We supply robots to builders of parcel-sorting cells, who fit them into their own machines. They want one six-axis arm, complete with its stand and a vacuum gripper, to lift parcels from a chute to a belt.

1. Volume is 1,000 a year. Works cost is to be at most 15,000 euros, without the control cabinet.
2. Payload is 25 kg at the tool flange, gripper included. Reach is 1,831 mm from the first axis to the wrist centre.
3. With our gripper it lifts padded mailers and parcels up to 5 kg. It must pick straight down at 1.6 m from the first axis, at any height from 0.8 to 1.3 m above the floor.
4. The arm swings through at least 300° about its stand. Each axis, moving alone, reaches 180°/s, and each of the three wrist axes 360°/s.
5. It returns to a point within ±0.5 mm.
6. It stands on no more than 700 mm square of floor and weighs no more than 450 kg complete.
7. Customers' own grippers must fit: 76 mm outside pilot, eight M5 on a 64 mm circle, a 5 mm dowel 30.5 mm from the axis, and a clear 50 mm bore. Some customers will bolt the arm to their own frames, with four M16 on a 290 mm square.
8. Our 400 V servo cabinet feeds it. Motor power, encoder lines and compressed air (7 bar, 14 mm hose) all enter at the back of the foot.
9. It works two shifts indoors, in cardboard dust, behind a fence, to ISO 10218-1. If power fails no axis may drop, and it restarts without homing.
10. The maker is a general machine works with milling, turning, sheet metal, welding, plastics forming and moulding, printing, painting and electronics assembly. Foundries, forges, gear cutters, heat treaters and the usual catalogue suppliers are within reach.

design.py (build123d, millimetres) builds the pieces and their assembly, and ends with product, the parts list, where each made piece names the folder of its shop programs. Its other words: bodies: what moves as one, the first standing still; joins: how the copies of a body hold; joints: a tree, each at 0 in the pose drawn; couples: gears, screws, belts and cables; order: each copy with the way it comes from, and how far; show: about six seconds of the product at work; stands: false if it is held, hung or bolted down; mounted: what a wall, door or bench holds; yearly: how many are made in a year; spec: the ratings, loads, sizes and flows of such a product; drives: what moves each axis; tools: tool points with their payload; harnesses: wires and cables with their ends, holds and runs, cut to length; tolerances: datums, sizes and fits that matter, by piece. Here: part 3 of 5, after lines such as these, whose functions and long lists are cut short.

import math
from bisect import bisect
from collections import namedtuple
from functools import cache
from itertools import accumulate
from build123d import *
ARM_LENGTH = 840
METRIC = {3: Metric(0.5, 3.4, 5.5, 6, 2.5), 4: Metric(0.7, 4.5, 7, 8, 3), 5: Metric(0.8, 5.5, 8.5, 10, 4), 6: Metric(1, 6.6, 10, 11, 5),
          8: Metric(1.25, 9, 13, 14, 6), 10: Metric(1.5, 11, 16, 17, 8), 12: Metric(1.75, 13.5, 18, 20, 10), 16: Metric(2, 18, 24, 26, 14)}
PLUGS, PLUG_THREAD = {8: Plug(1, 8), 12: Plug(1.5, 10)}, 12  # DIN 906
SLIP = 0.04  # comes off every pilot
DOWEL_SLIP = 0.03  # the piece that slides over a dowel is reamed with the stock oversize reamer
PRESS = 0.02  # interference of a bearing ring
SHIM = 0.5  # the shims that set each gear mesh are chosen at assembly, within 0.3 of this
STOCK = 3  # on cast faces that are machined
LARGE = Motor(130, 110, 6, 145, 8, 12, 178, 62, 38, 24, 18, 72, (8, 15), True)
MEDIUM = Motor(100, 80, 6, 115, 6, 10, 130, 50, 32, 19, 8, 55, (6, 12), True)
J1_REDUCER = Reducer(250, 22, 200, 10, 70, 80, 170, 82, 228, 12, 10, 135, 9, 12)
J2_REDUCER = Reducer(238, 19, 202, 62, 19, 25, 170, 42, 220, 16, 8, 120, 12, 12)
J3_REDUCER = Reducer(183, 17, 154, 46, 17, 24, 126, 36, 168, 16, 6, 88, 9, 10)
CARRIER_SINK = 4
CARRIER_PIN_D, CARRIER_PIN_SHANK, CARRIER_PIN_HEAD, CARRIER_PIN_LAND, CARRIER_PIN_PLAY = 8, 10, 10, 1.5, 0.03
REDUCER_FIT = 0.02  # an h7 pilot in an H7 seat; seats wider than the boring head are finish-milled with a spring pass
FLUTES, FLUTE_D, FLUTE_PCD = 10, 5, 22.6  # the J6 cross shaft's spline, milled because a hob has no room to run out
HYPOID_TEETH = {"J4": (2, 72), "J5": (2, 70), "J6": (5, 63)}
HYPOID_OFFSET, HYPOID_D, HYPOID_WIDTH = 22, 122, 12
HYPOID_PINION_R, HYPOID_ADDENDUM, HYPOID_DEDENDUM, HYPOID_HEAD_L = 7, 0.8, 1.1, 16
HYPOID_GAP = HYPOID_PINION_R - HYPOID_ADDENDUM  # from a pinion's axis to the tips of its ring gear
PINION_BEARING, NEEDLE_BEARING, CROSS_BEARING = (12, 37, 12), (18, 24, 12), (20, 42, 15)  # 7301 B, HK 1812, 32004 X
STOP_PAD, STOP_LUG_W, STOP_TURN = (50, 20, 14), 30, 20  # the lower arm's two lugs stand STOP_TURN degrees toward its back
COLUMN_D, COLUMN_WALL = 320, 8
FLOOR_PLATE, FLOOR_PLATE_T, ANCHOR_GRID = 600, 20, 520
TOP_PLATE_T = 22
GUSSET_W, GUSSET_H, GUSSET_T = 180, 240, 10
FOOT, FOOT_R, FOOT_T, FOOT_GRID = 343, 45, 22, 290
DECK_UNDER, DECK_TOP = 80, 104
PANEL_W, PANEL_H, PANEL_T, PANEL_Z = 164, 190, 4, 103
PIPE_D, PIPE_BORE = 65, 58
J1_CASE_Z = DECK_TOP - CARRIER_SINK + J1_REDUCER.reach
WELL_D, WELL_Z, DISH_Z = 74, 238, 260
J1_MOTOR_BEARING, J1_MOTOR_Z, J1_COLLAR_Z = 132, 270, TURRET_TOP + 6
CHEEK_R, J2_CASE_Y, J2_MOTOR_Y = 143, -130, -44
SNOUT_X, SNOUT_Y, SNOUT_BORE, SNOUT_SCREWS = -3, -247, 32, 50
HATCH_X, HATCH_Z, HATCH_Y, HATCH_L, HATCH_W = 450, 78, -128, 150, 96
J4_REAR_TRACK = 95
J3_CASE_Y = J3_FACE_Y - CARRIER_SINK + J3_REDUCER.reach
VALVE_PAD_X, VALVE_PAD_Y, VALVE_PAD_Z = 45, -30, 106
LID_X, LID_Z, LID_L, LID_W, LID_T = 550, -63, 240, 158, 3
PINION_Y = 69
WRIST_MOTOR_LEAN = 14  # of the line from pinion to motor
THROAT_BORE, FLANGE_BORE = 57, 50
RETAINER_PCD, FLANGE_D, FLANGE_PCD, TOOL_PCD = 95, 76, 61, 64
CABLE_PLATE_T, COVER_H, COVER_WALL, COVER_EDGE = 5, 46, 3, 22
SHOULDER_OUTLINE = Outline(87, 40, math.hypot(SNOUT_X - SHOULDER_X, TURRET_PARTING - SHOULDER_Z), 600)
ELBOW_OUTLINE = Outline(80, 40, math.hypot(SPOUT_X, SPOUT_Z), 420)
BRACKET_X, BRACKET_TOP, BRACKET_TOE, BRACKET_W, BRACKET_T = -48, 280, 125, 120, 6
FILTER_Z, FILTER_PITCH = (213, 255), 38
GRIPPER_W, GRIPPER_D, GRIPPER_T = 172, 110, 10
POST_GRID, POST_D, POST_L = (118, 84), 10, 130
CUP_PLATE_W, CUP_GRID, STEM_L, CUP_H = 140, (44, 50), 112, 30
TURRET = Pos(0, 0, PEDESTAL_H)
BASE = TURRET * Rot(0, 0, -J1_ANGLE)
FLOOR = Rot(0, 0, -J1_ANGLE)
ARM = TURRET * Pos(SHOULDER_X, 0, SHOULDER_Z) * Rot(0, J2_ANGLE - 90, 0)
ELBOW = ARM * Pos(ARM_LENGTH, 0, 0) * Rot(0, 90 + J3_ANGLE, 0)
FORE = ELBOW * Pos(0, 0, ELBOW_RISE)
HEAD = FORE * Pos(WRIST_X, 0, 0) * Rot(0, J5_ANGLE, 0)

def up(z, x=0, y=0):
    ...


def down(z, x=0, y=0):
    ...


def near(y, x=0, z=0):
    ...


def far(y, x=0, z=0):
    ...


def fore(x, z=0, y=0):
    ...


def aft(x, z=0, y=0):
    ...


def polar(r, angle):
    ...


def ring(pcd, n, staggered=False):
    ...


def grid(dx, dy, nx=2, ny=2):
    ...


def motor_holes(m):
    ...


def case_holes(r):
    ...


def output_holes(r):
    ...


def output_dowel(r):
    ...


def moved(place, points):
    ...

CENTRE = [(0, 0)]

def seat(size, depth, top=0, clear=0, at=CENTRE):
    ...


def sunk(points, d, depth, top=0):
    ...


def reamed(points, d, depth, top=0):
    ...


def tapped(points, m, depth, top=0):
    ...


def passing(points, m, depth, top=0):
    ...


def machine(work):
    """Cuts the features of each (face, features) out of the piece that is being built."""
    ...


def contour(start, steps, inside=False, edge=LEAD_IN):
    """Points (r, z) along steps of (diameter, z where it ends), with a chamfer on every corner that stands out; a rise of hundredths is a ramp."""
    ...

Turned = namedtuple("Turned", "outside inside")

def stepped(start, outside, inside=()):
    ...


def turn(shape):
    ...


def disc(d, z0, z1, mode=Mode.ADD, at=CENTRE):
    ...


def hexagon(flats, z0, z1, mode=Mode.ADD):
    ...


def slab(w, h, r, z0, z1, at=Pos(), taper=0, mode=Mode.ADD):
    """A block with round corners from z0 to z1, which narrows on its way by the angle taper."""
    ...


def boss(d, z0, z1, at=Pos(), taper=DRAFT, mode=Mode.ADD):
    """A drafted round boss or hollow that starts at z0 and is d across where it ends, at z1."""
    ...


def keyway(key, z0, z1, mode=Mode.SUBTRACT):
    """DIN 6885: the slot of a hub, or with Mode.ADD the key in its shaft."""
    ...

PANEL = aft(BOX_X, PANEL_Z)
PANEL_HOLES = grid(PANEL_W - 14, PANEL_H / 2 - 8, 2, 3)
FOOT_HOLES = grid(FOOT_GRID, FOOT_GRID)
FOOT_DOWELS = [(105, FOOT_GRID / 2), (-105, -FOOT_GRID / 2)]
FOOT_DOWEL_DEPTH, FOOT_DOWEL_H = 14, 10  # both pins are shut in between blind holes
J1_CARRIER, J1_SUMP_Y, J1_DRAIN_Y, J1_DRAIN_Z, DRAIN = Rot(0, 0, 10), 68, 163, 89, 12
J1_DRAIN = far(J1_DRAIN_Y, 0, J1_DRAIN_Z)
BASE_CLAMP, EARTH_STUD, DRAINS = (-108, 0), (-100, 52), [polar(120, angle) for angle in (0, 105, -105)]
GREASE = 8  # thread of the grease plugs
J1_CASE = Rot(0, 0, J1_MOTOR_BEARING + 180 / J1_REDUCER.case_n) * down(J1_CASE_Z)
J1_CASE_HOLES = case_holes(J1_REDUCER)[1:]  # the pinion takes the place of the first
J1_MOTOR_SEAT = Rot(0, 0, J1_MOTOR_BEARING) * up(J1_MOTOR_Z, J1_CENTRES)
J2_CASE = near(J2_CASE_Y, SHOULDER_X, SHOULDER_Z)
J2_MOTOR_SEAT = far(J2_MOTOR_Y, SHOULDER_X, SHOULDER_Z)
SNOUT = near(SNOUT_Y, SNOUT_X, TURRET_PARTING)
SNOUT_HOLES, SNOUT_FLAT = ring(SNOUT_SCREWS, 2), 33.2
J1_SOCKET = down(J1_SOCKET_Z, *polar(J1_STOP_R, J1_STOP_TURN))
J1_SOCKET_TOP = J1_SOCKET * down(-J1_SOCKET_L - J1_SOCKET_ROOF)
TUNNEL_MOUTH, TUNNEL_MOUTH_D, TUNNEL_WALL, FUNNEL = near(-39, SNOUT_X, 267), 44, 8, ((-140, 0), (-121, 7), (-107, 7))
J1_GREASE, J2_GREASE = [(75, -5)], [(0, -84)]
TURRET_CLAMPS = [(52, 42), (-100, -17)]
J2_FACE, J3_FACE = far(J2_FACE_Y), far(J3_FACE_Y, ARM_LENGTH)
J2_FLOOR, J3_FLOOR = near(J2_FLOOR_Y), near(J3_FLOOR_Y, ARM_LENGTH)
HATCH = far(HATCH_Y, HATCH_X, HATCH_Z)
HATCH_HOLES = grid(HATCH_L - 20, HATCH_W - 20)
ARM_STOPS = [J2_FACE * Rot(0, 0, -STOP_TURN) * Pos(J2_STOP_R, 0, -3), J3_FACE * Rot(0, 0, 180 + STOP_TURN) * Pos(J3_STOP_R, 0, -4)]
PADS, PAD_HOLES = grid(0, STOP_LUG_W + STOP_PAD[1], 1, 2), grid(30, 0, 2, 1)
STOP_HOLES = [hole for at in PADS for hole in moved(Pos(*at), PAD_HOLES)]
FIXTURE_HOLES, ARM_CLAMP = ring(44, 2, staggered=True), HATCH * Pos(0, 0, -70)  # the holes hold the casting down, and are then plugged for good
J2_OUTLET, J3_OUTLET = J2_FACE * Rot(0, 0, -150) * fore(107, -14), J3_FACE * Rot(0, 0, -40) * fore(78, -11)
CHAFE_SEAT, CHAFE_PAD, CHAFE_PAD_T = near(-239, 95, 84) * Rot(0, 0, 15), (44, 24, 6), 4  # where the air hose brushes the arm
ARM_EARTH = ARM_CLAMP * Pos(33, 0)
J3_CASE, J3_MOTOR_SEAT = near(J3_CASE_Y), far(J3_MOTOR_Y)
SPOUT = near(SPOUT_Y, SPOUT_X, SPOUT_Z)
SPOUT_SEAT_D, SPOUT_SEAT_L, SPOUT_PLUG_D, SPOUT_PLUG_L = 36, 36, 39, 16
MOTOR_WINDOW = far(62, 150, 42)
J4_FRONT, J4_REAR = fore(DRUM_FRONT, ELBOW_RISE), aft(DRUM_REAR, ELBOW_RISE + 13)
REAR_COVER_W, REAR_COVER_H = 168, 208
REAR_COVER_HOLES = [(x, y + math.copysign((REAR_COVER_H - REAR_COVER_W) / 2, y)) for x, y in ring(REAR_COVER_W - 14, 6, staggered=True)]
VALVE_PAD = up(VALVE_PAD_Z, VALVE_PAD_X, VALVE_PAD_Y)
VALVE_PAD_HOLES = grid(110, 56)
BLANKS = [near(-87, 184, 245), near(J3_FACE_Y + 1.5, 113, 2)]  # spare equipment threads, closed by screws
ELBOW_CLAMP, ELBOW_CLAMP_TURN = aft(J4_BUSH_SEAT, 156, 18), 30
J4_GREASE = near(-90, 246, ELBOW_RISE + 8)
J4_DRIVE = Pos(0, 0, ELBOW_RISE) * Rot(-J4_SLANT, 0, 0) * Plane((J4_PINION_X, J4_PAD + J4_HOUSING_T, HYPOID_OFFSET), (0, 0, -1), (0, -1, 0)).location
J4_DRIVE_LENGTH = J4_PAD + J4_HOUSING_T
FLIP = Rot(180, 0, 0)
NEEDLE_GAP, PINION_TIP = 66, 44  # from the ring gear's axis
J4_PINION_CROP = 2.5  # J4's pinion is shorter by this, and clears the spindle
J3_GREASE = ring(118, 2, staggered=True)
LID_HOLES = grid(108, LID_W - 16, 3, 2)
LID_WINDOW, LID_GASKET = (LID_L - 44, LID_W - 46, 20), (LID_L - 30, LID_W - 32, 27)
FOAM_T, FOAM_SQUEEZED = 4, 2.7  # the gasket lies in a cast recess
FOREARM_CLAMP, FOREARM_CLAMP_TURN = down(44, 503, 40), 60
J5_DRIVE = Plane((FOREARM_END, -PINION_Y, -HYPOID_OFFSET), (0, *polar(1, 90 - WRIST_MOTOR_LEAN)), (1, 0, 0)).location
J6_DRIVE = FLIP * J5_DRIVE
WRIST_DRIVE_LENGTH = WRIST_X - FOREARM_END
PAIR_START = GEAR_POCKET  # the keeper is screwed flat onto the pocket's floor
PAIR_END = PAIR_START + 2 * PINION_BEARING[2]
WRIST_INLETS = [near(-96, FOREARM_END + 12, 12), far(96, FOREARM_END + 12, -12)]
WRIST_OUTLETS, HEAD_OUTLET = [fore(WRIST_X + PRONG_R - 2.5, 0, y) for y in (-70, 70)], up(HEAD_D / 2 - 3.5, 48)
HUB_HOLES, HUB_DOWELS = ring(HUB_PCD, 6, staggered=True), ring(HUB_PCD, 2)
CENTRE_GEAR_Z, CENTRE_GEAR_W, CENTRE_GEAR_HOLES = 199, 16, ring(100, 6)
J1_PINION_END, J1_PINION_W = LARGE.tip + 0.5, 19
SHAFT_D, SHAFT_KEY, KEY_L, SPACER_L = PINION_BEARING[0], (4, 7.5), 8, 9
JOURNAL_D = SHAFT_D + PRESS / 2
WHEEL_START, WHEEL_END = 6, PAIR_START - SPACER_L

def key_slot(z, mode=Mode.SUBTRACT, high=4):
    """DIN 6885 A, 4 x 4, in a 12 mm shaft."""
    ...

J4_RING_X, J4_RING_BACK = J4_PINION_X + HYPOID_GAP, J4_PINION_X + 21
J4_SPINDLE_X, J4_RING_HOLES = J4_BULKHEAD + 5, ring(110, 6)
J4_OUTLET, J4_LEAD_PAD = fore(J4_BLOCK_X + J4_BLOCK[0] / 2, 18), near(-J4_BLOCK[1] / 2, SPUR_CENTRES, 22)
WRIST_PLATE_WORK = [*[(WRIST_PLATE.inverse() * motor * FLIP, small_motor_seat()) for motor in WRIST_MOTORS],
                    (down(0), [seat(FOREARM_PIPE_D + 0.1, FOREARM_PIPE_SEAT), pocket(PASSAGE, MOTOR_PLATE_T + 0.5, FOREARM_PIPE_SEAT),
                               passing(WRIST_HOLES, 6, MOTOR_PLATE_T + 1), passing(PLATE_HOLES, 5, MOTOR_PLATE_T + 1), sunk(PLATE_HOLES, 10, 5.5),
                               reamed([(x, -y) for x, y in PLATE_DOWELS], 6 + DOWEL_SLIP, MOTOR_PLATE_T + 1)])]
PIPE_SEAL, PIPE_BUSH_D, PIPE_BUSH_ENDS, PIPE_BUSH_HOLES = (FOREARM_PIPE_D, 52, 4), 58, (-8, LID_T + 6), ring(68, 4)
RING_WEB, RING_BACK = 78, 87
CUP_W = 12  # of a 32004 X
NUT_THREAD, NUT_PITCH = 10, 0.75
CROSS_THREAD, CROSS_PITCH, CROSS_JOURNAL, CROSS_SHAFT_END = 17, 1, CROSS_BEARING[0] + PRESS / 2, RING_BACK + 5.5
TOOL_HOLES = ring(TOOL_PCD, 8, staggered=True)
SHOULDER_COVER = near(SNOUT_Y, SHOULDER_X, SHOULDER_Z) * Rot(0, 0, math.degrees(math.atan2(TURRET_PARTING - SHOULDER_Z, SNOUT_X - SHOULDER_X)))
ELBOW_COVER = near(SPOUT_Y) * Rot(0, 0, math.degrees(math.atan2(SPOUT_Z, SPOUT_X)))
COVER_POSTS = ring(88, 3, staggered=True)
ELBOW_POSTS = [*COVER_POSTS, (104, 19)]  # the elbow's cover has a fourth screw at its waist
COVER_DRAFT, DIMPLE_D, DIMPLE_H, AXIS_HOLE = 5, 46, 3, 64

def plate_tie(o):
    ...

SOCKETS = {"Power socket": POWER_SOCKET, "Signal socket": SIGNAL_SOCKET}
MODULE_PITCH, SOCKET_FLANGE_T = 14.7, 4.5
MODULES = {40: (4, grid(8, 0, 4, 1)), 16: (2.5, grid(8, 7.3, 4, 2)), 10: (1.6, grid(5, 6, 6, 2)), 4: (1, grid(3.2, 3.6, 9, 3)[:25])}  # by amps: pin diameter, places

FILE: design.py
SOCKET_HOLES = [hole for s in SOCKETS.values() for hole in moved(Pos(*s.at), grid(32, s.screws))]
PANEL_AIR, PANEL_INLET, BATTERY_AT, BATTERY_LEAD = (0, 32), (0, 66), (0, -54), (0, -28)
BATTERY_HOLES = moved(Pos(*BATTERY_AT), grid(124, 0, 2, 1))
BOARD_W, BOARD_H, BOARD_T, BOARD_Y, BOARD_HOLES, BOARD_GAP = 90, 40, 1.6, -60, grid(80, 30), 8

def make_connector_panel():
    with BuildPart() as panel:
        slab(PANEL_W, PANEL_H, 6, 0, PANEL_T)
        for s in SOCKETS.values():
            slab(35, s.cut, 3, 0, PANEL_T, Pos(*s.at), mode=Mode.SUBTRACT)
        for d, points in ((5.5, PANEL_HOLES), (12, [PANEL_AIR]), (20, [PANEL_INLET]), (4, BATTERY_HOLES + SOCKET_HOLES), (10, [BATTERY_LEAD]),
                          (4.2, moved(Pos(0, BOARD_Y), BOARD_HOLES))):
            disc(d, 0, PANEL_T, Mode.SUBTRACT, points)
    return panel.part


def make_battery_board():
    with BuildPart() as board:
        slab(BOARD_W, BOARD_H, 2, 0, BOARD_T)
        disc(3.2, 0, BOARD_T, Mode.SUBTRACT, BOARD_HOLES)
    return board.part


def make_arm_hatch():
    with BuildPart() as hatch:
        slab(HATCH_L, HATCH_W, 10, 0, LID_T)
        disc(5.5, 0, LID_T, Mode.SUBTRACT, HATCH_HOLES)
    return hatch.part


def make_forearm_lid():
    with BuildPart() as lid:
        slab(LID_L, LID_W, 10, 0, LID_T)
        disc(6.6, 0, LID_T, Mode.SUBTRACT, LID_HOLES)
    return lid.part


def make_lid_gasket():
    with BuildPart() as gasket:
        slab(*LID_GASKET, 0, FOAM_T)
        slab(*LID_WINDOW, 0, FOAM_T, mode=Mode.SUBTRACT)
    return gasket.part


REAR_AXIS, REAR_SOCKET, REAR_AIR, REAR_TIE = (0, 13), (50, 38), (-52, 40), (50, -42)


def make_j4_rear_cover():
    with BuildPart() as cover:
        with BuildSketch():
            SlotOverall(REAR_COVER_H, REAR_COVER_W, rotation=90)
        extrude(amount=LID_T)
        for d, points in ((4.5, REAR_COVER_HOLES), (PIPE_BUSH_D, [REAR_AXIS]), (4, moved(Pos(*REAR_AXIS), PIPE_BUSH_HOLES)), (20, [REAR_SOCKET]), (12, [REAR_AIR]),
                          (5, [REAR_TIE])):
            disc(d, 0, LID_T, Mode.SUBTRACT, points)
    return cover.part


def angle_bracket(toe, top, width, t, r):
    """A foot along +x and an upright along +z, whose outer faces meet on the y axis."""
    with BuildSketch(Plane.XZ) as side:
        Polygon((0, 0), (toe, 0), (toe, t), (t, t), (t, top), (0, top), align=None)
        fillet([v for v in side.vertices() if abs(v.X) + abs(v.Y) < 0.01], r + t)
        fillet([v for v in side.vertices() if abs(v.X - t) + abs(v.Y - t) < 0.01], r)
    extrude(side.sketch, width / 2, both=True)


TIE_TOE, TIE_TOP, TIE_W, TIE_T, TIE_R, TIE_HOLE = 21, 34, 14, 2, 2, 14


def make_tie_bracket():
    with BuildPart() as bracket:
        angle_bracket(TIE_TOE, TIE_TOP, TIE_W, TIE_T, TIE_R)
        disc(5.5, 0, TIE_T, Mode.SUBTRACT, [(TIE_HOLE, 0)])
        slab(6, 4, 1, -1, TIE_T + 1, fore(0, TIE_TOP - 16), mode=Mode.SUBTRACT)
    return bracket.part


BRACKET_Y, BRACKET_R = -14, 7
VALVE_BRACKET = Pos(BRACKET_X, BRACKET_Y, VALVE_PAD_Z)
BRACKET_HOLES = moved(VALVE_BRACKET.inverse() * VALVE_PAD, VALVE_PAD_HOLES)
MANIFOLD_X, MANIFOLD_HOLES = VALVE_PAD_X - BRACKET_X, grid(60, 106)
FILTERS = [(k * FILTER_PITCH, z - VALVE_PAD_Z) for z in FILTER_Z for k in (-1, 0, 1)]
BRACKET_WINDOW, BRACKET_WINDOW_Z, BRACKET_TIE = (86, 30, 8), 46, (-19, 166)


def make_valve_bracket():
    with BuildPart() as bracket:
        angle_bracket(BRACKET_TOE - BRACKET_X, BRACKET_TOP - VALVE_PAD_Z, BRACKET_W, BRACKET_T, BRACKET_R)
        disc(6.6, 0, BRACKET_T, Mode.SUBTRACT, BRACKET_HOLES)
        disc(4, 0, BRACKET_T, Mode.SUBTRACT, moved(Pos(MANIFOLD_X, 0), MANIFOLD_HOLES))
        slab(*BRACKET_WINDOW, -1, BRACKET_T + 1, fore(0, BRACKET_WINDOW_Z), mode=Mode.SUBTRACT)
        machine([(fore(BRACKET_T), [sunk(FILTERS, 12, BRACKET_T + 1), sunk([BRACKET_TIE], 5, BRACKET_T + 1)])])
    return bracket.part


# ================================================================ gripper
POSTS, CUPS = grid(*POST_GRID), grid(*CUP_GRID, 3, 2)
GRIPPER_RECESS = 2
GRIPPER_PLATE_WORK = [(up(GRIPPER_T), [seat(FLANGE_D, GRIPPER_RECESS), seat(FLANGE_BORE, GRIPPER_T + 0.5, GRIPPER_RECESS), passing(POSTS, 5, GRIPPER_T + 1),
                                       passing(TOOL_HOLES, 5, GRIPPER_T + 1, GRIPPER_RECESS), reamed([(0, FLANGE_PCD / 2)], 5 + DOWEL_SLIP, GRIPPER_T + 1, GRIPPER_RECESS)])]
CUP_PLATE_WORK = [(up(GRIPPER_T), [passing(POSTS, 5, GRIPPER_T + 1), passing(CUPS, 10, GRIPPER_T + 1)])]


def make_gripper_plate():
    with BuildPart() as plate:
        slab(GRIPPER_W, GRIPPER_D, 12, 0, GRIPPER_T)
        machine(GRIPPER_PLATE_WORK)
    return plate.part


def make_cup_plate():
    with BuildPart() as plate:
        slab(CUP_PLATE_W, GRIPPER_D, 12, 0, GRIPPER_T)
        machine(CUP_PLATE_WORK)
    return plate.part


POST = stepped(0, [(POST_D, POST_L)])
POST_ENDS = [(down(0), [tapped(CENTRE, 5, 12)]), (up(POST_L), [tapped(CENTRE, 5, 12)])]


def make_gripper_post():
    with BuildPart() as post:
        turn(POST)
        machine(POST_ENDS)
    return post.part


STEM_D, STEM_BORE = 16, 8
STEM = Turned(contour(0, [(STEM_D, STEM_L)]), [(STEM_BORE / 2, 0), (STEM_BORE / 2, STEM_L)])
STEM_ENDS = [(down(0), [tapped(CENTRE, 10, 16)]), (up(STEM_L), [tapped(CENTRE, 10, 16)])]


def make_cup_stem():
    with BuildPart() as stem:
        turn(STEM)
        machine(STEM_ENDS)
    return stem.part


# ================================================================ bought units
# Servo motor: the flange's face on z = 0, the shaft toward +z, the sockets of a sealed one on its +x side.
def motor_section(m, z0, z1, less=0):
    with BuildSketch(Plane.XY.offset(z0)) as outline:
        Rectangle(m.size - less, m.size - less)
        across = m.pcd - METRIC[m.screw].head - 4 - less
        Rectangle(across, across, rotation=45, mode=Mode.INTERSECT)
        fillet(outline.vertices(), m.size / 16)
    extrude(outline.sketch, z1 - z0)


def power_socket(m):
    """Where the power plug goes in, with z toward the plug."""
    back = -m.stator - m.brake
    if not m.sealed:
        return down(back - 10, 0, m.size / 2 - 5.5)
    return fore(m.size / 2 + 33, back + 15) if m is MEDIUM else up(back + 38, m.size / 2 + (17 if m is LARGE else 13))


def encoder_socket(m):
    back = -m.stator - m.brake
    return fore(m.size * 0.44 + 10, back - min(14, m.cap / 2 - 1)) if m.sealed else down(back - m.cap)


@cache
def make_motor_stator(m):
    with BuildPart() as stator:
        slab(m.size, m.size, m.size / 10, -m.flange, 0)
        motor_section(m, -m.stator, -m.flange, 1)
        disc(m.pilot - SLIP, 0, m.pilot_h)
        disc(METRIC[m.screw].clearance, -m.flange, 0, Mode.SUBTRACT, motor_holes(m))
        disc(m.size * 0.55, 12 - m.stator, -m.flange - 12, Mode.SUBTRACT)
        disc(m.shaft + 4.06, -m.stator, m.pilot_h, Mode.SUBTRACT)
    return stator.part


def end_thread(m):
    return 4 if m.shaft < 12 else 8


@cache
def make_motor_rotor(m):
    with BuildPart() as rotor:
        turn(stepped(-m.stator - m.brake - 8, [(m.shaft + 4, 15 - m.stator), (m.size * 0.55 - 1.5, -m.flange - 15), (m.shaft + 4, m.shoulder), (m.shaft - 0.01, m.tip)]))
        disc(m.size * 0.6, -m.stator - m.brake / 2 - 2, -m.stator - m.brake / 2 + 2)  # brake disc
        keyway(m.key, m.shoulder + 1, m.tip - 1, Mode.ADD)
        disc(end_thread(m), m.tip - 2.5 * end_thread(m) - 2, m.tip, Mode.SUBTRACT)
    return rotor.part


@cache
def make_motor_brake(m):
    back = -m.stator - m.brake
    with BuildPart() as brake:
        motor_section(m, back, -m.stator)
        chamfer(brake.edges().group_by(Axis.Z)[0], 1)
        disc(m.size * 0.6 + 2, back + m.brake / 2 - 2.3, back + m.brake / 2 + 2.3, Mode.SUBTRACT)
        disc(m.shaft + 6, back, -m.stator, Mode.SUBTRACT)
        if m.sealed:
            slab(36 if m is LARGE else 28, 26, 4, back + 4, back + 26, Pos(m.size / 2 + (12 if m is LARGE else 10), 0))
            boss(23 if m is LARGE else 19, -13, 0, power_socket(m), taper=0)
        else:
            slab(13, 9, 1, -11, 0, power_socket(m))
    return brake.part


@cache
def make_motor_encoder(m):
    back = -m.stator - m.brake
    with BuildPart() as encoder:
        boss(m.size * (0.84 if m.sealed else 0.6), back, back - m.cap, taper=4)
        fillet(encoder.edges().sort_by(Axis.Z)[0], m.cap * 0.4)
        disc(m.shaft + 5, back - 10, back, Mode.SUBTRACT)
        if m.sealed:
            boss(15, -20, 0, encoder_socket(m), taper=0)
    return encoder.part


O_RING_Z, O_RING_CORD = -5, 2.5


def make_reducer_case(r):
    with BuildPart() as case:
        pilot = r.pilot - REDUCER_FIT
        outside = [(pilot, O_RING_Z - 1.7), (r.pilot - 4, O_RING_Z + 1.7), (pilot, 0), (r.d, r.flange)] + [(r.pilot + 4, r.case)] * (r.case > r.flange)
        turn(stepped(-r.sunk, outside, [(r.carrier + 0.06, 16 - r.sunk), (r.carrier - 11, r.case - 16), (r.carrier + 0.06, r.case)]))
        disc(METRIC[r.case_m].clearance, 0, r.flange, Mode.SUBTRACT, case_holes(r))
        if r.case == r.flange:
            disc(METRIC[r.case_m].counterbore, 10, r.flange, Mode.SUBTRACT, case_holes(r))
    return case.part


def make_reducer_carrier(r):
    with BuildPart() as carrier:
        turn(stepped(-r.sunk, [(r.carrier - SLIP, 15.95 - r.sunk), (r.carrier - 12, r.case - 15.95), (r.carrier - SLIP, r.reach)], [(r.bore, r.reach)]))
        disc(r.out_m, r.reach - 2 * r.out_m, r.reach, Mode.SUBTRACT, output_holes(r))
        disc(CARRIER_PIN_D, r.reach - CARRIER_PIN_HEAD - 1, r.reach, Mode.SUBTRACT, output_dowel(r))
    return carrier.part


def make_input_gear(r, m):
    """The sun gear of a reducer, on its motor's shaft."""
    with BuildPart() as gear:
        turn(stepped(7, [(r.bore - 2, m.tip + 8)], [(m.shaft + 4.5, m.shoulder), (m.shaft, m.tip + 0.5), (9, m.tip + 8)]))
        keyway(m.key, 7, m.tip)
    return gear.part


def make_j1_input_gear():
    with BuildPart() as gear:
        turn(stepped(-50, [(J1_REDUCER.bore - 0.06, -8), (112, 0), (72 - SLIP, 4)], [(PIPE_D + 2, 4)]))
        disc(5, -8, 0, Mode.SUBTRACT, CENTRE_GEAR_HOLES)
    return gear.part


def hypoid_thread(axis):
    """The lead of a hypoid pinion, negative for a left hand: its thread lies along the sliding at the middle of the ring gear's face."""
    starts, teeth = HYPOID_TEETH[axis]
    mesh, ratio = Plane(MESHES[axis]), teeth / starts
    along = math.sqrt(((HYPOID_D - HYPOID_WIDTH) / 2) ** 2 - HYPOID_OFFSET ** 2)
    return math.copysign(2 * math.pi * HYPOID_OFFSET / (ratio - along / HYPOID_PINION_R), mesh.z_dir.cross(mesh.origin).Z)


def make_hypoid_pinion(axis):
    starts, head = HYPOID_TEETH[axis][0], DRIVES[axis][2] - PINION_TIP - HYPOID_HEAD_L
    pitch, tip, root = HYPOID_PINION_R, HYPOID_PINION_R + HYPOID_ADDENDUM, HYPOID_PINION_R - HYPOID_DEDENDUM
    tooth = [(tip, -0.09), (tip, 0), (tip, 0.09), (pitch, 0.18), (root, 0.3), (root, 0.5), (root, 0.7), (pitch, 0.82), (tip, 0.91)]  # radius, share of a pitch
    with BuildPart() as pinion:
        turn(stepped(0.5, [(NUT_THREAD, WHEEL_START + 0.5), (SHAFT_D, PAIR_START), (JOURNAL_D, PAIR_END), (NEEDLE_BEARING[0], head - 3), (2 * root - 0.2, head + 1)]))
        key_slot((WHEEL_START + WHEEL_END) / 2 + 0.5)
        with BuildSketch(Plane.XY.offset(head), mode=Mode.PRIVATE) as section:
            with BuildLine():
                for k in range(starts):
                    for i in (0, 2, 4, 6):
                        ThreePointArc(*[polar(r, 360 * (k + share) / starts) for r, share in tooth[i:i + 3]])
            make_face()
        length = HYPOID_HEAD_L - (J4_PINION_CROP if axis == "J4" else 0)
        add(Solid.extrude_linear_with_rotation(section.sketch.face(), (0, 0, head), (0, 0, length), 360 * length / hypoid_thread(axis)))
    return pinion.part


def hypoid_teeth(axis, z):
    """Cuts the gaps of a ring gear that faces -z: each is the track that the pinion's thread leaves on it as both turn."""
    (starts, teeth), mesh, lead = HYPOID_TEETH[axis], MESHES[axis], hypoid_thread(axis)
    head, facing = DRIVES[axis][2] - PINION_TIP - HYPOID_HEAD_L, Plane(mesh.inverse()).z_dir
    crest = math.degrees(math.atan2(facing.Y, facing.X))
    track = [tuple((Rot(0, 0, (360 * s / lead - crest) * starts / teeth) * mesh * Pos(0, 0, head + s)).position)[:2] for s in (2, 10, 18)]
    pitch, levels = abs(lead) / starts * math.cos(math.atan2(lead, 2 * math.pi * HYPOID_PINION_R)), []
    for depth, share in ((0, 0.6), (HYPOID_ADDENDUM + HYPOID_DEDENDUM, 0.2)):
        with BuildSketch(Plane.XY.offset(z + depth), mode=Mode.PRIVATE) as gap:
            SlotArc(Edge.make_three_point_arc(*track), share * pitch)
        levels.append(gap.sketch.face().outer_wire())
    one = Solid.make_loft(levels, ruled=True)
    add([Rot(0, 0, 360 * k / teeth) * one for k in range(teeth)], mode=Mode.SUBTRACT)


def make_j4_ring_gear():
    with BuildPart() as gear:
        turn(stepped(J4_RING_X, [(HYPOID_D, J4_RING_BACK)], [(HYPOID_D - 2 * HYPOID_WIDTH, J4_RING_X + 3), (J4_REAR_TRACK, J4_RING_BACK)]))
        disc(5, J4_RING_BACK - 9, J4_RING_BACK, Mode.SUBTRACT, J4_RING_HOLES)
        hypoid_teeth("J4", J4_RING_X)
    return gear.part


def make_wrist_ring_gear(axis):
    with BuildPart() as gear:
        turn(stepped(PINION_Y + HYPOID_GAP, [(HYPOID_D, RING_BACK)], [(HYPOID_D - 2 * HYPOID_WIDTH, RING_WEB), (30 if axis == "J5" else CROSS_JOURNAL, RING_BACK)]))
        if axis == "J5":
            disc(5.5, RING_WEB, RING_BACK, Mode.SUBTRACT, HUB_HOLES)
            disc(5, RING_WEB, RING_BACK, Mode.SUBTRACT, HUB_DOWELS)
        else:
            disc(FLUTE_D - 0.02, RING_WEB, RING_BACK - 1, at=ring(FLUTE_PCD, FLUTES))
        hypoid_teeth(axis, PINION_Y + HYPOID_GAP)
    return gear.part


def cup_track(z):
    """The radius of a 32004 X cup's track, z from the cone's back face."""
    return 20 - z / 4


def make_taper_cone():
    """With its rollers and cage; its back face lies on z = 0."""
    bore, _, width = CROSS_BEARING
    with BuildPart() as cone:
        turn(Turned([(15, 0), (15, 3.5), *[(cup_track(z) - 0.04, z) for z in (3.5, width - 1)], (13, width - 1), (13, width)], contour(0, [(bore, width)], inside=True, edge=0.3)))
    return cone.part


def make_taper_cup():
    _, outside, width = CROSS_BEARING
    with BuildPart() as cup:
        turn(Turned(contour(width - CUP_W, [(outside, width)], edge=0.3), [(cup_track(z), z) for z in (width - CUP_W, width)]))
    return cup.part


def make_slotted_nut():
    """DIN 981 KM 3."""
    with BuildPart() as nut:
        turn(stepped(0, [(28, 5)], [(CROSS_THREAD, 5)]))
        with PolarLocations(14, 4):
            Box(4, 4, 12, mode=Mode.SUBTRACT)
    return nut.part


def make_shim(bore, outside, t=SHIM):
    with BuildPart() as shim:
        disc(outside - 0.1, 0, t)
        disc(bore + 0.1, 0, t, Mode.SUBTRACT)
    return shim.part


def make_inner_ring(bore, outside, width):
    with BuildPart() as race:
        turn(Turned(contour(0, [(bore + 0.32 * (outside - bore), width)], edge=0.1), contour(0, [(bore, width)], inside=True, edge=0.3)))
    return race.part


def make_outer_ring(bore, outside, width):
    """With the rolling elements and their seals, which stand back from both faces."""
    land = outside - 0.32 * (outside - bore)
    with BuildPart() as race:
        turn(Turned(contour(0, [(outside, width)], edge=0.3), contour(0, [(land, 0.3), (bore + 0.32 * (outside - bore) + 0.1, width - 0.3), (land, width)], inside=True, edge=0.1)))
    return race.part


def make_sleeve(bore, outside, width, edge=0.2):
    with BuildPart() as sleeve:
        turn(Turned(contour(0, [(outside, width)], edge=edge), contour(0, [(bore, width)], inside=True, edge=edge)))
    return sleeve.part


def make_lip_seal(bore, outside, width):
    r, wall = bore / 2, min(width / 3, 1.5)
    with BuildPart() as seal:
        turn(Turned([(outside / 2 + 0.1, 0), (outside / 2 + 0.1, width), (outside / 2 - wall, width), (outside / 2 - wall, wall), (r + 1 + wall, wall), (r + wall, width)],
                    [(r + 1, 0), (r - 0.15, width * 0.7), (r + 0.3, width)]))
    return seal.part


def make_o_ring(bore):
    with BuildPart() as o_ring:
        Torus((bore + O_RING_CORD) / 2, O_RING_CORD / 2)
    return o_ring.part


def make_grommet(hole, wall):
    with BuildPart() as grommet:
        turn(stepped(-2, [(hole + 5, 0), (hole, wall), (hole + 5, wall + 2)], [(hole - 6, wall + 2)]))
    return grommet.part


@cache
def make_cap_screw(m, length):
    with BuildPart() as screw:
        turn(Turned(contour(-length, [(m, 0), (METRIC[m].head, m)], edge=min(m / 10, 0.6)), [(0, -length), (0, m)]))
        hexagon(METRIC[m].key, 0.45 * m, m, Mode.SUBTRACT)
    return screw.part


@cache
def make_button_screw(m, length):
    head = {3: 5.7, 4: 7.6, 5: 9.5, 6: 10.5}[m] / 2
    with BuildPart() as screw:
        turn(Turned([(0.4 * m, -length), (m / 2, m / 10 - length), (m / 2, 0), (head, 0), (head, 0.1 * m), (0.8 * head, 0.35 * m), (0.45 * head, 0.55 * m)],
                    [(0, -length), (0, 0.55 * m)]))
        hexagon({3: 2, 4: 2.5, 5: 3, 6: 4}[m], 0.2 * m, m, Mode.SUBTRACT)
    return screw.part


def make_washer_screw(m, length, washer):
    with BuildPart() as screw:
        turn(Turned(contour(-length, [(m, 0), (washer, 1.5), (METRIC[m].head, 4.5)], edge=0.3), [(0, -length), (0, 4.5)]))
        hexagon(METRIC[m].key, 1.8, 4.5, Mode.SUBTRACT)
    return screw.part


def make_grease_plug():
    with BuildPart() as plug:
        turn(stepped(-9, [(GREASE, 0), (GREASE + 4, 3)]))
        hexagon(GREASE / 2, -2, 3, Mode.SUBTRACT)
    return plug.part


def make_outlet_plug(m):
    with BuildPart() as plug:
        turn(stepped(-PLUGS[m].length, [(m, 0)]))
        hexagon(m / 2, -PLUGS[m].length / 2, 0, Mode.SUBTRACT)
    return plug.part


def make_nut(thread, flats, height):
    with BuildPart() as nut:
        hexagon(flats, 0, height)
        disc(thread, 0, height, Mode.SUBTRACT)
    return nut.part


def make_key():
    with BuildPart() as key:
        key_slot(0, Mode.ADD)
    return key.part


def make_dowel(d, length):
    with BuildPart() as dowel:
        turn(stepped(0, [(d, length)]))
    return dowel.part


def make_diamond_pin():
    """Its head bears only toward y, so it takes up an error of the pitch along x."""
    with BuildPart() as pin:
        turn(stepped(0, [(10 + PRESS, FOOT_DOWEL_DEPTH), (10, FOOT_DOWEL_DEPTH + FOOT_DOWEL_H)]))
        with BuildSketch(Plane.XY.offset(FOOT_DOWEL_DEPTH)):
            Rectangle(12, 12)
            Polygon((3.6, 0), (0, 7), (-3.6, 0), (0, -7), align=None, mode=Mode.SUBTRACT)
        extrude(amount=FOOT_DOWEL_H, mode=Mode.SUBTRACT)
    return pin.part


def make_carrier_dowel():
    """A diamond pin: two lands toward y, and flanks that are relieved by 30 degrees toward x, the way to the pilot's axis."""
    head = CARRIER_PIN_D - CARRIER_PIN_PLAY
    slope = math.tan(math.radians(30))
    tip = math.sqrt(head ** 2 - CARRIER_PIN_LAND ** 2) / 2 + CARRIER_PIN_LAND / 2 / slope
    with BuildPart() as pin:
        turn(stepped(-CARRIER_PIN_SHANK, [(CARRIER_PIN_D, 0), (head, CARRIER_PIN_HEAD)]))
        with BuildSketch():
            Circle(CARRIER_PIN_D)
            Polygon((tip * slope, 0), (0, tip), (-tip * slope, 0), (0, -tip), align=None, mode=Mode.SUBTRACT)
        extrude(amount=CARRIER_PIN_HEAD, mode=Mode.SUBTRACT)
    return pin.part


PAD_SEAT = 9


def make_stop_pad():
    with BuildPart() as pad:
        slab(*STOP_PAD[:2], 2, 0, STOP_PAD[2])
        disc(METRIC[4].clearance, 0, PAD_SEAT, Mode.SUBTRACT, PAD_HOLES)
        disc(METRIC[4].counterbore, PAD_SEAT, STOP_PAD[2], Mode.SUBTRACT, PAD_HOLES)
    return pad.part


def make_chafe_pad():
    with BuildPart() as pad:
        slab(*CHAFE_PAD, 0, CHAFE_PAD_T)
        fillet(pad.edges().group_by(Axis.Z)[-1], 1.5)
    return pad.part


COVER_POST_L = COVER_H - COVER_WALL - CABLE_PLATE_T


def make_cover_post():
    with BuildPart() as post:
        hexagon(7, 0, COVER_POST_L)
        disc(4, -6, 0)
        disc(4, COVER_POST_L - 10, COVER_POST_L, Mode.SUBTRACT)
    return post.part


def contacts(s):
    """Diameter and place of each pin of a panel socket, module by module."""
    return [(MODULES[amps][0], (x, y + row)) for amps, (_, row) in zip(s.modules, grid(0, MODULE_PITCH, 1, len(s.modules))) for x, y in MODULES[amps][1]]


def make_panel_socket(s):
    with BuildPart() as socket:
        slab(43, s.flange, 4, 0, SOCKET_FLANGE_T)
        slab(43, s.flange - 20, 5, SOCKET_FLANGE_T, 28)
        slab(36, s.flange - 27, 3, 16, 28, mode=Mode.SUBTRACT)
        slab(34, s.cut - 2, 3, -8, 0)
        disc(4.5, 0, SOCKET_FLANGE_T, Mode.SUBTRACT, grid(32, s.screws))
        add([Pos(*at, 16) * Solid.make_cylinder(d / 2, 8) for d, at in contacts(s)])
    return socket.part


def make_battery_box():
    with BuildPart() as box:
        slab(134, 20, 6, 0, 3)
        slab(112, 64, 6, 0, 32)
        fillet(box.edges().group_by(Axis.Z)[-1], 3)
        disc(4.5, 0, 3, Mode.SUBTRACT, moved(Pos(*BATTERY_AT).inverse(), BATTERY_HOLES))
        disc(9, -5, 0, at=moved(Pos(*BATTERY_AT).inverse(), [BATTERY_LEAD]))
    return box.part


def make_bulkhead_union():
    with BuildPart() as union:
        turn(stepped(-10, [(12, 0), (11, 16)]))
        hexagon(15, 0, 5)
        disc(4, -10, 16, Mode.SUBTRACT)
    return union.part


HOSE_TAIL_BORE = 5.5  # of a tail for 8 x 14 hose


def make_air_inlet():
    with BuildPart() as inlet:
        turn(stepped(-14, [(20, 0), (19, 24)]))
        hexagon(24, 0, 7)
        disc(HOSE_TAIL_BORE, -14, 24, Mode.SUBTRACT)
    return inlet.part


SADDLE_X, SADDLE_H = 11, 7


def make_tie_mount():
    with BuildPart() as mount:
        slab(25, 14, 3, 0, 2, Pos(5.5, 0))
        slab(12, 8, 1, 2, SADDLE_H, Pos(SADDLE_X, 0))
        slab(6, 10, 1, 2, 4.5, Pos(SADDLE_X, 0), mode=Mode.SUBTRACT)
        disc(5.5, 0, 2, Mode.SUBTRACT)
    return mount.part


def make_split_grommet(hole, length, grip, collar=4):
    with BuildPart() as grommet:
        turn(stepped(-length, [(hole + 0.7, 0), (hole + 5, collar)], [(grip, collar)]))
    return grommet.part


def make_spout_plug():
    with BuildPart() as plug:
        turn(stepped(0, [(SPOUT_PLUG_D, SPOUT_PLUG_L)], [(18, SPOUT_PLUG_L)]))
    return plug.part


def make_user_socket():
    with BuildPart() as socket:
        turn(stepped(-8, [(20, 0), (23, 20)]))
        hexagon(25, 0, 5)
        disc(18, 10, 20, Mode.SUBTRACT)
    return socket.part


VALVE_PITCH, VALVE_PORT_Z, VALVE_L, VALVE_TOP = 15, BRACKET_WINDOW_Z - BRACKET_T, 84, 56
VALVES = [y for _, y in grid(0, VALVE_PITCH, 1, 6)]
MANIFOLD_INLET, MANIFOLD_SOCKETS = far(62, 0, 16), [far(58, x, 18) for x in (-19, 19)]


def valve_outlet(y):
    return aft(-VALVE_L / 2 - 6, VALVE_PORT_Z, y)


def valve_exhaust(y):
    return fore(VALVE_L / 2, VALVE_PORT_Z, y)


def make_valve_manifold():
    with BuildPart() as manifold:
        slab(72, 116, 3, 0, 7.5)
        slab(VALVE_L, 96, 2, 0, 26)
        for y in VALVES:
            slab(VALVE_L, VALVE_PITCH - 1, 2, 26, VALVE_TOP, Pos(0, y))
            slab(22, VALVE_PITCH - 3, 2, VALVE_TOP, VALVE_TOP + 8, Pos(28, y))
            slab(24, VALVE_PITCH - 3, 2, VALVE_TOP, VALVE_TOP + 6, Pos(-28, y))  # vacuum switch, over the suction port
            boss(12, -2, 8, valve_exhaust(y), taper=0)  # silencer
            boss(10, -8, 0, valve_outlet(y), taper=0)
        boss(19, -16, 0, MANIFOLD_INLET, taper=0)
        for socket in MANIFOLD_SOCKETS:
            boss(12, -12, 0, socket, taper=0)
        disc(4.5, 0, 8, Mode.SUBTRACT, MANIFOLD_HOLES)
        disc(4, 16, VALVE_PORT_Z + 1, Mode.SUBTRACT, [(0, y) for y in VALVES])  # the air ways, with the valves open
        machine([(MANIFOLD_INLET, [sunk(CENTRE, HOSE_TAIL_BORE, 104)])] + [(valve_outlet(y), [sunk(CENTRE, 4.2, VALVE_L + 15)]) for y in VALVES])
    return manifold.part


FILTER_BACK, FILTER_FRONT = -24, 72


def make_vacuum_filter():
    with BuildPart() as housing:
        turn(stepped(FILTER_BACK, [(10, -13), (12, 0), (19, 56), (12, FILTER_FRONT)]))
        hexagon(20, 0, 8)
        disc(4, FILTER_BACK, FILTER_FRONT, Mode.SUBTRACT)
    return housing.part


FITTING_H = 20


def make_stem_fitting():
    with BuildPart() as fitting:
        turn(stepped(-22, [(10, 0), (12, FITTING_H)]))
        hexagon(16, 0, 7)
        disc(4, -22, FITTING_H, Mode.SUBTRACT)
    return fitting.part


def make_suction_cup():
    folds = [(19, -CUP_H), (11, -23), (17, -18), (11, -13), (17, -8), (9, -4)]
    with BuildPart() as cup:
        turn(Turned([*folds, (9, 0), (5, 0), (5, 10)], [*[(r - 2, z) for r, z in folds], (2, -4), (2, 10)]))
    return cup.part


# ================================================================ parts list
YELLOW, BLACK, GRAPHITE, SLATE = "#f2d20c paint", "#17181a paint", "#2b2d31 paint", "#3a3c43 paint"
IRON, ALLOY, BAR, GEAR_STEEL, SHEET = "cast iron", "aluminium A356", "aluminium 6061-T6", "case-hardening steel 16MnCr5", "mild steel S235"
PIECES, COPIES = {}, {}
Copy = namedtuple("Copy", "piece body at")


def listed(name, record, *where):
    """Enters a piece, and its copies from pairs of body and place (or places)."""
    PIECES[name] = record
    spots = [(body, at) for body, places in zip(where[::2], where[1::2]) for at in (places if isinstance(places, list) else [places])]
    COPIES.update({f"{name}-{k + 1}": Copy(name, *spot) for k, spot in enumerate(spots)})


def made(name, material, finish, *where):
    listed(name, {"folder": name.lower().replace(" ", "_"), "material": material, "finish": finish}, *where)


def bought(name, what, *where, **more):
    listed(name, {"bought": what, **more}, *where)


# Cap screws are class 12.9. All screws and nuts but the earth screws go in with thread locker
# Metal faces that close a grease chamber or the forearm (carriers, motor flanges and plates, hubs, bushes, clamped rings, the J4 rear cover) get liquid flange sealant
SCREWS = {}


def screws(name, m, length, *where, button=False, finish="blackened steel"):
    SCREWS[name] = (make_button_screw if button else make_cap_screw, m, length)
    bought(name, f"{'ISO7380' if button else 'ISO4762'} M{m}x{length}", *where, finish=finish)


def make_screw(name):
    maker, m, length = SCREWS[name]
    return maker(m, length)


def on(face, points, z=0):
    return [face * Pos(x, y, z) for x, y in points]


def threads(points, d, z0, z1, male=False, pitch=None):
    return [{"male": male, "d": d, "pitch": pitch or METRIC[d].pitch, "from": [x, y, z0], "to": [x, y, z1]} for x, y in points]


def outlet_plugs(name, m, *places):
    bought(name, f"taper plug DIN 906 M{m} x {PLUGS[m].pitch}, black", *places, threads=threads(CENTRE, m, 0, -PLUGS[m].length, True, PLUGS[m].pitch), material="steel",
           finish="blackened steel")


def every(*names):
    """Copies by their own names, or by their piece's."""
    return [copy for name in names for copy, c in COPIES.items() if name in (copy, c.piece)]


def placed(name, shape):
    return [COPIES[copy].at * shape for copy in every(name)]


def bearing(name, what, grams, inner, outer, places, rollers="outer"):
    for part, bodies in (("inner", inner), ("outer", outer)):
        bought(f"{name} {part} ring", what, *[item for pair in zip(bodies, places) for item in pair], material="bearing steel 100Cr6", finish="steel",
               grams=round(grams * (0.7 if part == rollers else 0.3)))


def seal(name, size, *where):
    bought(name, "radial shaft seal {} x {} x {}".format(*size), *where, material="rubber NBR", finish="black rubber")


def shim(name, size, *where):
    bought(name, f"precision shim ring {size}, its thickness chosen at assembly", *where, material="steel", finish="steel")


MOTORS = {}


def motor(axis, m, what, grams, link, at, rotor_turn=0):
    what = f"{axis} AC servo motor {what}, 400 V, with shaft seal, 24 V spring brake and absolute encoder"
    MOTORS[axis] = (m, at)
    bought(f"{axis} motor stator", what, link, at, finish=BLACK, material="steel", grams=round(grams * 0.56))
    bought(f"{axis} motor rotor", what, f"{axis} rotor", at * Rot(0, 0, rotor_turn), finish="steel", material="steel", grams=round(grams * 0.25),
           threads=threads(CENTRE, end_thread(m), m.tip, m.tip - 2.5 * end_thread(m) - 2))
    bought(f"{axis} motor brake", what, link, at, finish=BLACK, material="steel", grams=round(grams * 0.16))
    bought(f"{axis} motor encoder", what, link, at, finish="#d81e2c plastic", material="PA6", grams=round(grams * 0.03))
    screws(f"{axis} motor screw", m.screw, {8: 25, 6: 20, 4: 16}[m.screw], link, on(at * FLIP, motor_holes(m), m.flange))


def reducer(axis, r, what, grams, case, carrier):
    bought(f"{axis} reducer case", what, *case, finish="blackened steel", material="steel", grams=round(grams * 0.4))
    bought(f"{axis} reducer carrier", what, *carrier, finish="steel", material="steel", grams=round(grams * 0.6),
           threads=threads(output_holes(r), r.out_m, r.reach, r.reach - 2 * r.out_m))
    bought(f"{axis} O-ring", f"ORING {r.pilot - 4}x{O_RING_CORD}", case[0], case[1] * Pos(0, 0, O_RING_Z))


STEEL = dict(material="steel", finish="steel")

# pedestal and base
made("Floor plate", SHEET, BLACK, "base", FLOOR)
made("Column", SHEET, BLACK, "base", FLOOR * Pos(0, 0, FLOOR_PLATE_T))
made("Gusset", SHEET, BLACK, "base", [FLOOR * Rot(0, 0, 45 + 90 * k) * near(GUSSET_T / 2, COLUMN_D / 2, FLOOR_PLATE_T) for k in range(4)])  # each points at an anchor
made("Top plate", SHEET, BLACK, "base", BASE * Pos(0, 0, -TOP_PLATE_T))
made("Base", IRON, SLATE, "base", BASE)

screws("Foot screw", 16, 40, "base", on(BASE, FOOT_HOLES, FOOT_T))
bought("Foot dowel", "ISO2338 10x24", "base", BASE * Pos(*FOOT_DOWELS[0], -FOOT_DOWEL_DEPTH))
bought("Diamond pin", "ground diamond locating pin 10 x 24, shank p6", "base",
       BASE * Pos(*FOOT_DOWELS[1], -FOOT_DOWEL_DEPTH) * Rot(0, 0, math.degrees(math.atan2(*FOOT_DOWELS[0][::-1]))), **STEEL)
bought("Earth lock washer", "serrated lock washer DIN 6798 A5.3", "base", BASE * down(DECK_UNDER) * Pos(*EARTH_STUD), "lower arm", ARM * ARM_EARTH,
       material="steel", finish="zinc steel")
screws("Earth screw", 5, 10, "base", BASE * down(DECK_UNDER) * Pos(*EARTH_STUD, 1), "lower arm", ARM * ARM_EARTH * up(1), button=True, finish="zinc steel")
made("Connector panel", SHEET, SLATE, "base", BASE * PANEL)
screws("Panel screw", 5, 10, "base", on(BASE * PANEL, PANEL_HOLES, PANEL_T))
for name, poles in zip(SOCKETS, ("16B, 8 poles of 40 A, 16 poles of 16 A and two earth terminals, 400 V", "10B, 50 poles of 4 A and 12 poles of 10 A, 50 V")):
    bought(name, f"modular heavy-duty bulkhead connector size {poles}", "base", BASE * PANEL * Pos(*SOCKETS[name].at, PANEL_T), material="aluminium A380", finish="grey paint",
           grams=2 * SOCKETS[name].flange)
screws("Socket screw", 4, 8, "base", on(BASE * PANEL, SOCKET_HOLES, PANEL_T + SOCKET_FLANGE_T) + on(BASE * PANEL, BATTERY_HOLES, PANEL_T + 3))
bought("Battery box", "battery box with lid and four alkaline C cells, 6 V", "base", BASE * PANEL * Pos(*BATTERY_AT, PANEL_T), material="ABS", finish="black plastic", grams=340)
BOARD = BASE * PANEL * Pos(0, BOARD_Y, PANEL_T - BOARD_GAP) * FLIP
made("Battery board", "FR4", "green", "base", BOARD)
bought("Board standoff", f"STANDOFF M3x{BOARD_GAP}", "base", on(BOARD, BOARD_HOLES, -BOARD_GAP))
screws("Board screw", 3, 6, "base", on(BOARD, BOARD_HOLES, BOARD_T), finish="zinc steel")

# J1
J1_RATIO, J2_RATIO, J3_RATIO = 35.75, 125, 101
J1_UNIT = f"hollow cycloidal reducer size 100, {J1_RATIO}:1, 980 N m, with angular-contact main bearings and oil seal"
CENTRE_GEAR_AT = TURRET * Rot(0, 0, J1_MOTOR_BEARING) * Pos(0, 0, CENTRE_GEAR_Z)
J1_MOTOR = TURRET * J1_MOTOR_SEAT * FLIP
J1_SEAL, J2_SEAL, J3_SEAL = (PIPE_D, 80, 6), (J2_REDUCER.bore - 2, 55, 7), (J3_REDUCER.bore - 2, 45, 6)
made("Cable pipe", "steel C45", "steel", "base", BASE)
bought("Pipe end bush", f"open cable bush for a {PIPE_BORE} hole", "base", [BASE * up(WELL_Z - 1), BASE * down(DECK_UNDER + 2)], material="TPU", finish="black rubber")
made("Turret", ALLOY, YELLOW, "turret", TURRET)
reducer("J1", J1_REDUCER, J1_UNIT, 18600, ("turret", TURRET * J1_CASE), ("base", BASE * J1_CARRIER * down(J1_CASE_Z)))
bought("J1 reducer input", J1_UNIT, "J1 centre gear", CENTRE_GEAR_AT, grams=900, threads=threads(CENTRE_GEAR_HOLES, 5, 0, -8), **STEEL)
screws("J1 case screw", 10, 40, "turret", on(TURRET * J1_CASE, J1_CASE_HOLES, J1_REDUCER.flange))
screws("J1 carrier screw", 12, 40, "base", on(BASE * J1_CARRIER * down(DECK_UNDER), output_holes(J1_REDUCER)))
made("Centre gear", GEAR_STEEL, "steel", "J1 centre gear", CENTRE_GEAR_AT)
screws("Centre gear screw", 5, 16, "J1 centre gear", on(CENTRE_GEAR_AT, CENTRE_GEAR_HOLES, CENTRE_GEAR_W - 7))
bearing("Centre bearing", "ball bearing 6816, 80 x 100 x 10", 150, ["J1 centre gear"], ["turret"], [CENTRE_GEAR_AT * Pos(0, 0, CENTRE_GEAR_W + 3)])
seal("J1 seal", J1_SEAL, "turret", TURRET * J1_CASE * Pos(0, 0, -55.5))
motor("J1", LARGE, "2.7 kW, 13 N m, 4500 rpm", 14500, "turret", J1_MOTOR)
made("J1 pinion", GEAR_STEEL, "steel", "J1 rotor", J1_MOTOR)
bought("J1 pinion screw", "low socket screw M8x20 with captive washer 32", "J1 rotor", J1_MOTOR * Pos(0, 0, J1_PINION_END), threads=threads(CENTRE, 8, 0, -20, True), **STEEL)

# J2 and J3
J2_UNIT = f"cycloidal reducer size 160, {J2_RATIO}:1, 1600 N m, with angular-contact main bearings and oil seal"
J3_UNIT = f"cycloidal reducer size 60, {J3_RATIO}:1, 600 N m, with angular-contact main bearings and oil seal"
J2_MOTOR, J3_MOTOR = TURRET * J2_MOTOR_SEAT * FLIP * Rot(0, 0, -90), ELBOW * J3_MOTOR_SEAT * FLIP
reducer("J2", J2_REDUCER, J2_UNIT, 19500, ("turret", TURRET * J2_CASE), ("lower arm", ARM * near(J2_CASE_Y)))
reducer("J3", J3_REDUCER, J3_UNIT, 8900, ("elbow", ELBOW * J3_CASE), ("lower arm", ARM * near(J3_CASE_Y, ARM_LENGTH)))
bought("J2 reducer input", J2_UNIT, "J2 rotor", J2_MOTOR, grams=450, **STEEL)
bought("J3 reducer input", J3_UNIT, "J3 rotor", J3_MOTOR, grams=280, **STEEL)
screws("Input screw", 8, 25, "J2 rotor", J2_MOTOR * Pos(0, 0, LARGE.tip + 8), "J3 rotor", J3_MOTOR * Pos(0, 0, MEDIUM.tip + 8))
seal("J2 seal", J2_SEAL, "turret", J2_MOTOR * Pos(0, 0, 9))
seal("J3 seal", J3_SEAL, "elbow", J3_MOTOR * Pos(0, 0, 8))
motor("J2", LARGE, "2.7 kW, 13 N m, 4500 rpm", 14500, "turret", J2_MOTOR)
motor("J3", MEDIUM, "1.5 kW, 6 N m, 5000 rpm", 6500, "elbow", J3_MOTOR)
screws("J2 case screw", 8, 25, "turret", on(TURRET * J2_CASE, case_holes(J2_REDUCER), 10))
screws("J3 case screw", 6, 25, "elbow", on(ELBOW * J3_CASE, case_holes(J3_REDUCER), 10))
made("Lower arm", "ductile iron", YELLOW, "lower arm", ARM)
screws("J2 carrier screw", 12, 35, "lower arm", on(ARM * J2_FLOOR, output_holes(J2_REDUCER)))
screws("J3 carrier screw", 10, 30, "lower arm", on(ARM * J3_FLOOR, output_holes(J3_REDUCER)))
bought("Carrier dowel", f"hardened and ground diamond locating pin {CARRIER_PIN_D} x {CARRIER_PIN_SHANK + CARRIER_PIN_HEAD}, shank m6, head e6",
       "base", on(BASE * J1_CARRIER * up(DECK_TOP), output_dowel(J1_REDUCER), -CARRIER_SINK),
       "lower arm", on(ARM * J2_FACE, output_dowel(J2_REDUCER), -CARRIER_SINK) + on(ARM * J3_FACE, output_dowel(J3_REDUCER), -CARRIER_SINK), **STEEL)
# At the drives' peak torque the pads bear 43 MPa at J2 and 26 at J3; they are renewed after a crash.
URETHANE = dict(material="TPU", finish="black rubber")
bought("Stop pad", "urethane bumper block {} x {} x {}, 60 Shore D, with two counterbored holes".format(*STOP_PAD), "lower arm",
       [at for stop in ARM_STOPS for at in on(ARM * stop, PADS)], **URETHANE)
screws("Stop pad screw", 4, 16, "lower arm", [at for stop in ARM_STOPS for at in on(ARM * stop, STOP_HOLES, PAD_SEAT)])
made("J1 stop pin", "structural steel S355", "zinc steel", "turret", TURRET * J1_SOCKET)
screws("Stop pin screw", 8, 25, "turret", TURRET * J1_SOCKET_TOP)
bought("Chafe pad", "self-adhesive rubber pad {} x {} x {}".format(*CHAFE_PAD[:2], CHAFE_PAD_T), "lower arm", ARM * CHAFE_SEAT, material="rubber NBR", finish="black rubber")
bought("Grease plug", f"screw plug M{GREASE} with sealing collar", "turret", on(TURRET * up(DISH_Z - 2), J1_GREASE) + on(TURRET * J2_MOTOR_SEAT, J2_GREASE),
       "elbow", ELBOW * J4_GREASE * up(-5), "lower arm", on(ARM * J2_FLOOR, FIXTURE_HOLES, 2.5) + on(ARM * J3_FLOOR, FIXTURE_HOLES, 2.5),
       "elbow", on(ELBOW * J3_MOTOR_SEAT, J3_GREASE, STOCK), threads=threads(CENTRE, GREASE, 0, -9, True), material="steel", finish="brass")
bought("Port plug", f"screw plug M{GREASE} with sealing collar, black", "elbow", ELBOW * J4_DRIVE * J4_OUTLET,
       "forearm", [FORE * port for port in WRIST_INLETS + WRIST_OUTLETS], "head", HEAD * HEAD_OUTLET,
       threads=threads(CENTRE, GREASE, 0, -9, True), material="steel", finish="blackened steel")
outlet_plugs("Drain plug", DRAIN, "base", BASE * J1_DRAIN)
outlet_plugs("Outlet plug", GREASE, "lower arm", [ARM * J2_OUTLET, ARM * J3_OUTLET])
made("Arm hatch", SHEET, YELLOW, "lower arm", ARM * HATCH)
screws("Hatch screw", 5, 10, "lower arm", on(ARM * HATCH, HATCH_HOLES, LID_T), button=True)
made("Elbow housing", ALLOY, YELLOW, "elbow", ELBOW)
screws("Blanking screw", 6, 8, "elbow", [ELBOW * blank for blank in BLANKS], button=True)

# cable covers
COVERS = [TURRET * SHOULDER_COVER, ELBOW * ELBOW_COVER]
made("Shoulder cable plate", SHEET, YELLOW, "turret", COVERS[0])
made("Elbow cable plate", SHEET, YELLOW, "elbow", COVERS[1])
made("Shoulder cover", "ABS", "#f2d20c plastic", "turret", COVERS[0])
made("Elbow cover", "ABS", "#f2d20c plastic", "elbow", COVERS[1])
screws("Cable plate screw", 5, 12, "turret", on(TURRET * SNOUT, SNOUT_HOLES, CABLE_PLATE_T), "elbow", on(ELBOW * SPOUT, SNOUT_HOLES, CABLE_PLATE_T))
bought("Cover post", f"hexagon spacer M4 x {COVER_POST_L}, male and female", "turret", on(COVERS[0], COVER_POSTS, CABLE_PLATE_T), "elbow", on(COVERS[1], ELBOW_POSTS, CABLE_PLATE_T),
       material="steel", finish="zinc steel", threads=threads(CENTRE, 4, 0, -6, True) + threads(CENTRE, 4, COVER_POST_L, COVER_POST_L - 10))
screws("Cover screw", 4, 10, "turret", on(COVERS[0], COVER_POSTS, COVER_H), "elbow", on(COVERS[1], ELBOW_POSTS, COVER_H), button=True, finish="brass")
bought("Grommet", f"open grommet for a {AXIS_HOLE} hole in {CABLE_PLATE_T} mm sheet", "turret", COVERS[0], "elbow", COVERS[1], material="rubber", finish="black rubber")
bought("Tunnel grommet", f"split cable grommet for a {TUNNEL_MOUTH_D} hole, grips 18 to 19 mm", "turret", TURRET * TUNNEL_MOUTH * FLIP, material="rubber", finish="black rubber")
bought("Snout bush", f"open cable bush for a {SNOUT_BORE + 4} hole", "turret", TURRET * SNOUT * up(CABLE_PLATE_T), "elbow", ELBOW * SPOUT * up(CABLE_PLATE_T),
       material="rubber", finish="black rubber")
# The harness is potted with silicone where it passes the spout's plug and the motor window's grommet
bought("Spout plug", f"split sealing plug of soft NBR for a {SPOUT_SEAT_D} bore, grips 18 to 19 mm", "elbow", ELBOW * SPOUT * up(-SPOUT_SEAT_L),
       material="rubber", finish="black rubber")
TIES = {"base": [BASE * down(DECK_UNDER, *BASE_CLAMP) * Rot(0, 0, 90)],
        "turret": [*[TURRET * up(DISH_Z - 2, *at) * Rot(0, 0, angle) for at, angle in zip(TURRET_CLAMPS, (-30, 100))],
                   COVERS[0] * Pos(*plate_tie(SHOULDER_OUTLINE), CABLE_PLATE_T) * Rot(0, 0, 90)],
        "lower arm": [ARM * ARM_CLAMP * Rot(0, 0, 90)],
        "elbow": [COVERS[1] * Pos(*plate_tie(ELBOW_OUTLINE), CABLE_PLATE_T) * Rot(0, 0, 90), ELBOW * ELBOW_CLAMP * Rot(0, 0, ELBOW_CLAMP_TURN),
                  ELBOW * J4_REAR * Pos(*REAR_TIE, LID_T) * Rot(0, 0, -90)],
        "forearm": [FORE * FOREARM_CLAMP * Rot(0, 0, FOREARM_CLAMP_TURN)]}
bought("Split grommet", "split cable grommet for a 36 hole, grips 10 to 11 mm", "elbow", ELBOW * MOTOR_WINDOW, material="rubber", finish="black rubber")
made("Tie bracket", SHEET, "zinc steel", *[item for body, places in TIES.items() for item in (body, [at * Pos(-TIE_HOLE, 0) for at in places])])
screws("Tie screw", 5, 8, *[item for body, places in TIES.items() for item in (body, [at * Pos(0, 0, TIE_T) for at in places])], button=True, finish="zinc steel")

# the three small drives: motor, spur pair, hypoid set
DRIVES = {"J4": ("elbow", ELBOW * J4_DRIVE, J4_DRIVE_LENGTH, -90), "J5": ("forearm", FORE * J5_DRIVE, WRIST_DRIVE_LENGTH, WRIST_MOTOR_LEAN),
          "J6": ("forearm", FORE * J6_DRIVE, WRIST_DRIVE_LENGTH, WRIST_MOTOR_LEAN)}
J4_AXIS, J6_AXIS = FORE * fore(0), HEAD * fore(0)
J5_SIDE, J6_SIDE = HEAD * near(0), HEAD * far(0)
CROSS_SHAFT = J6_SIDE * FLIP
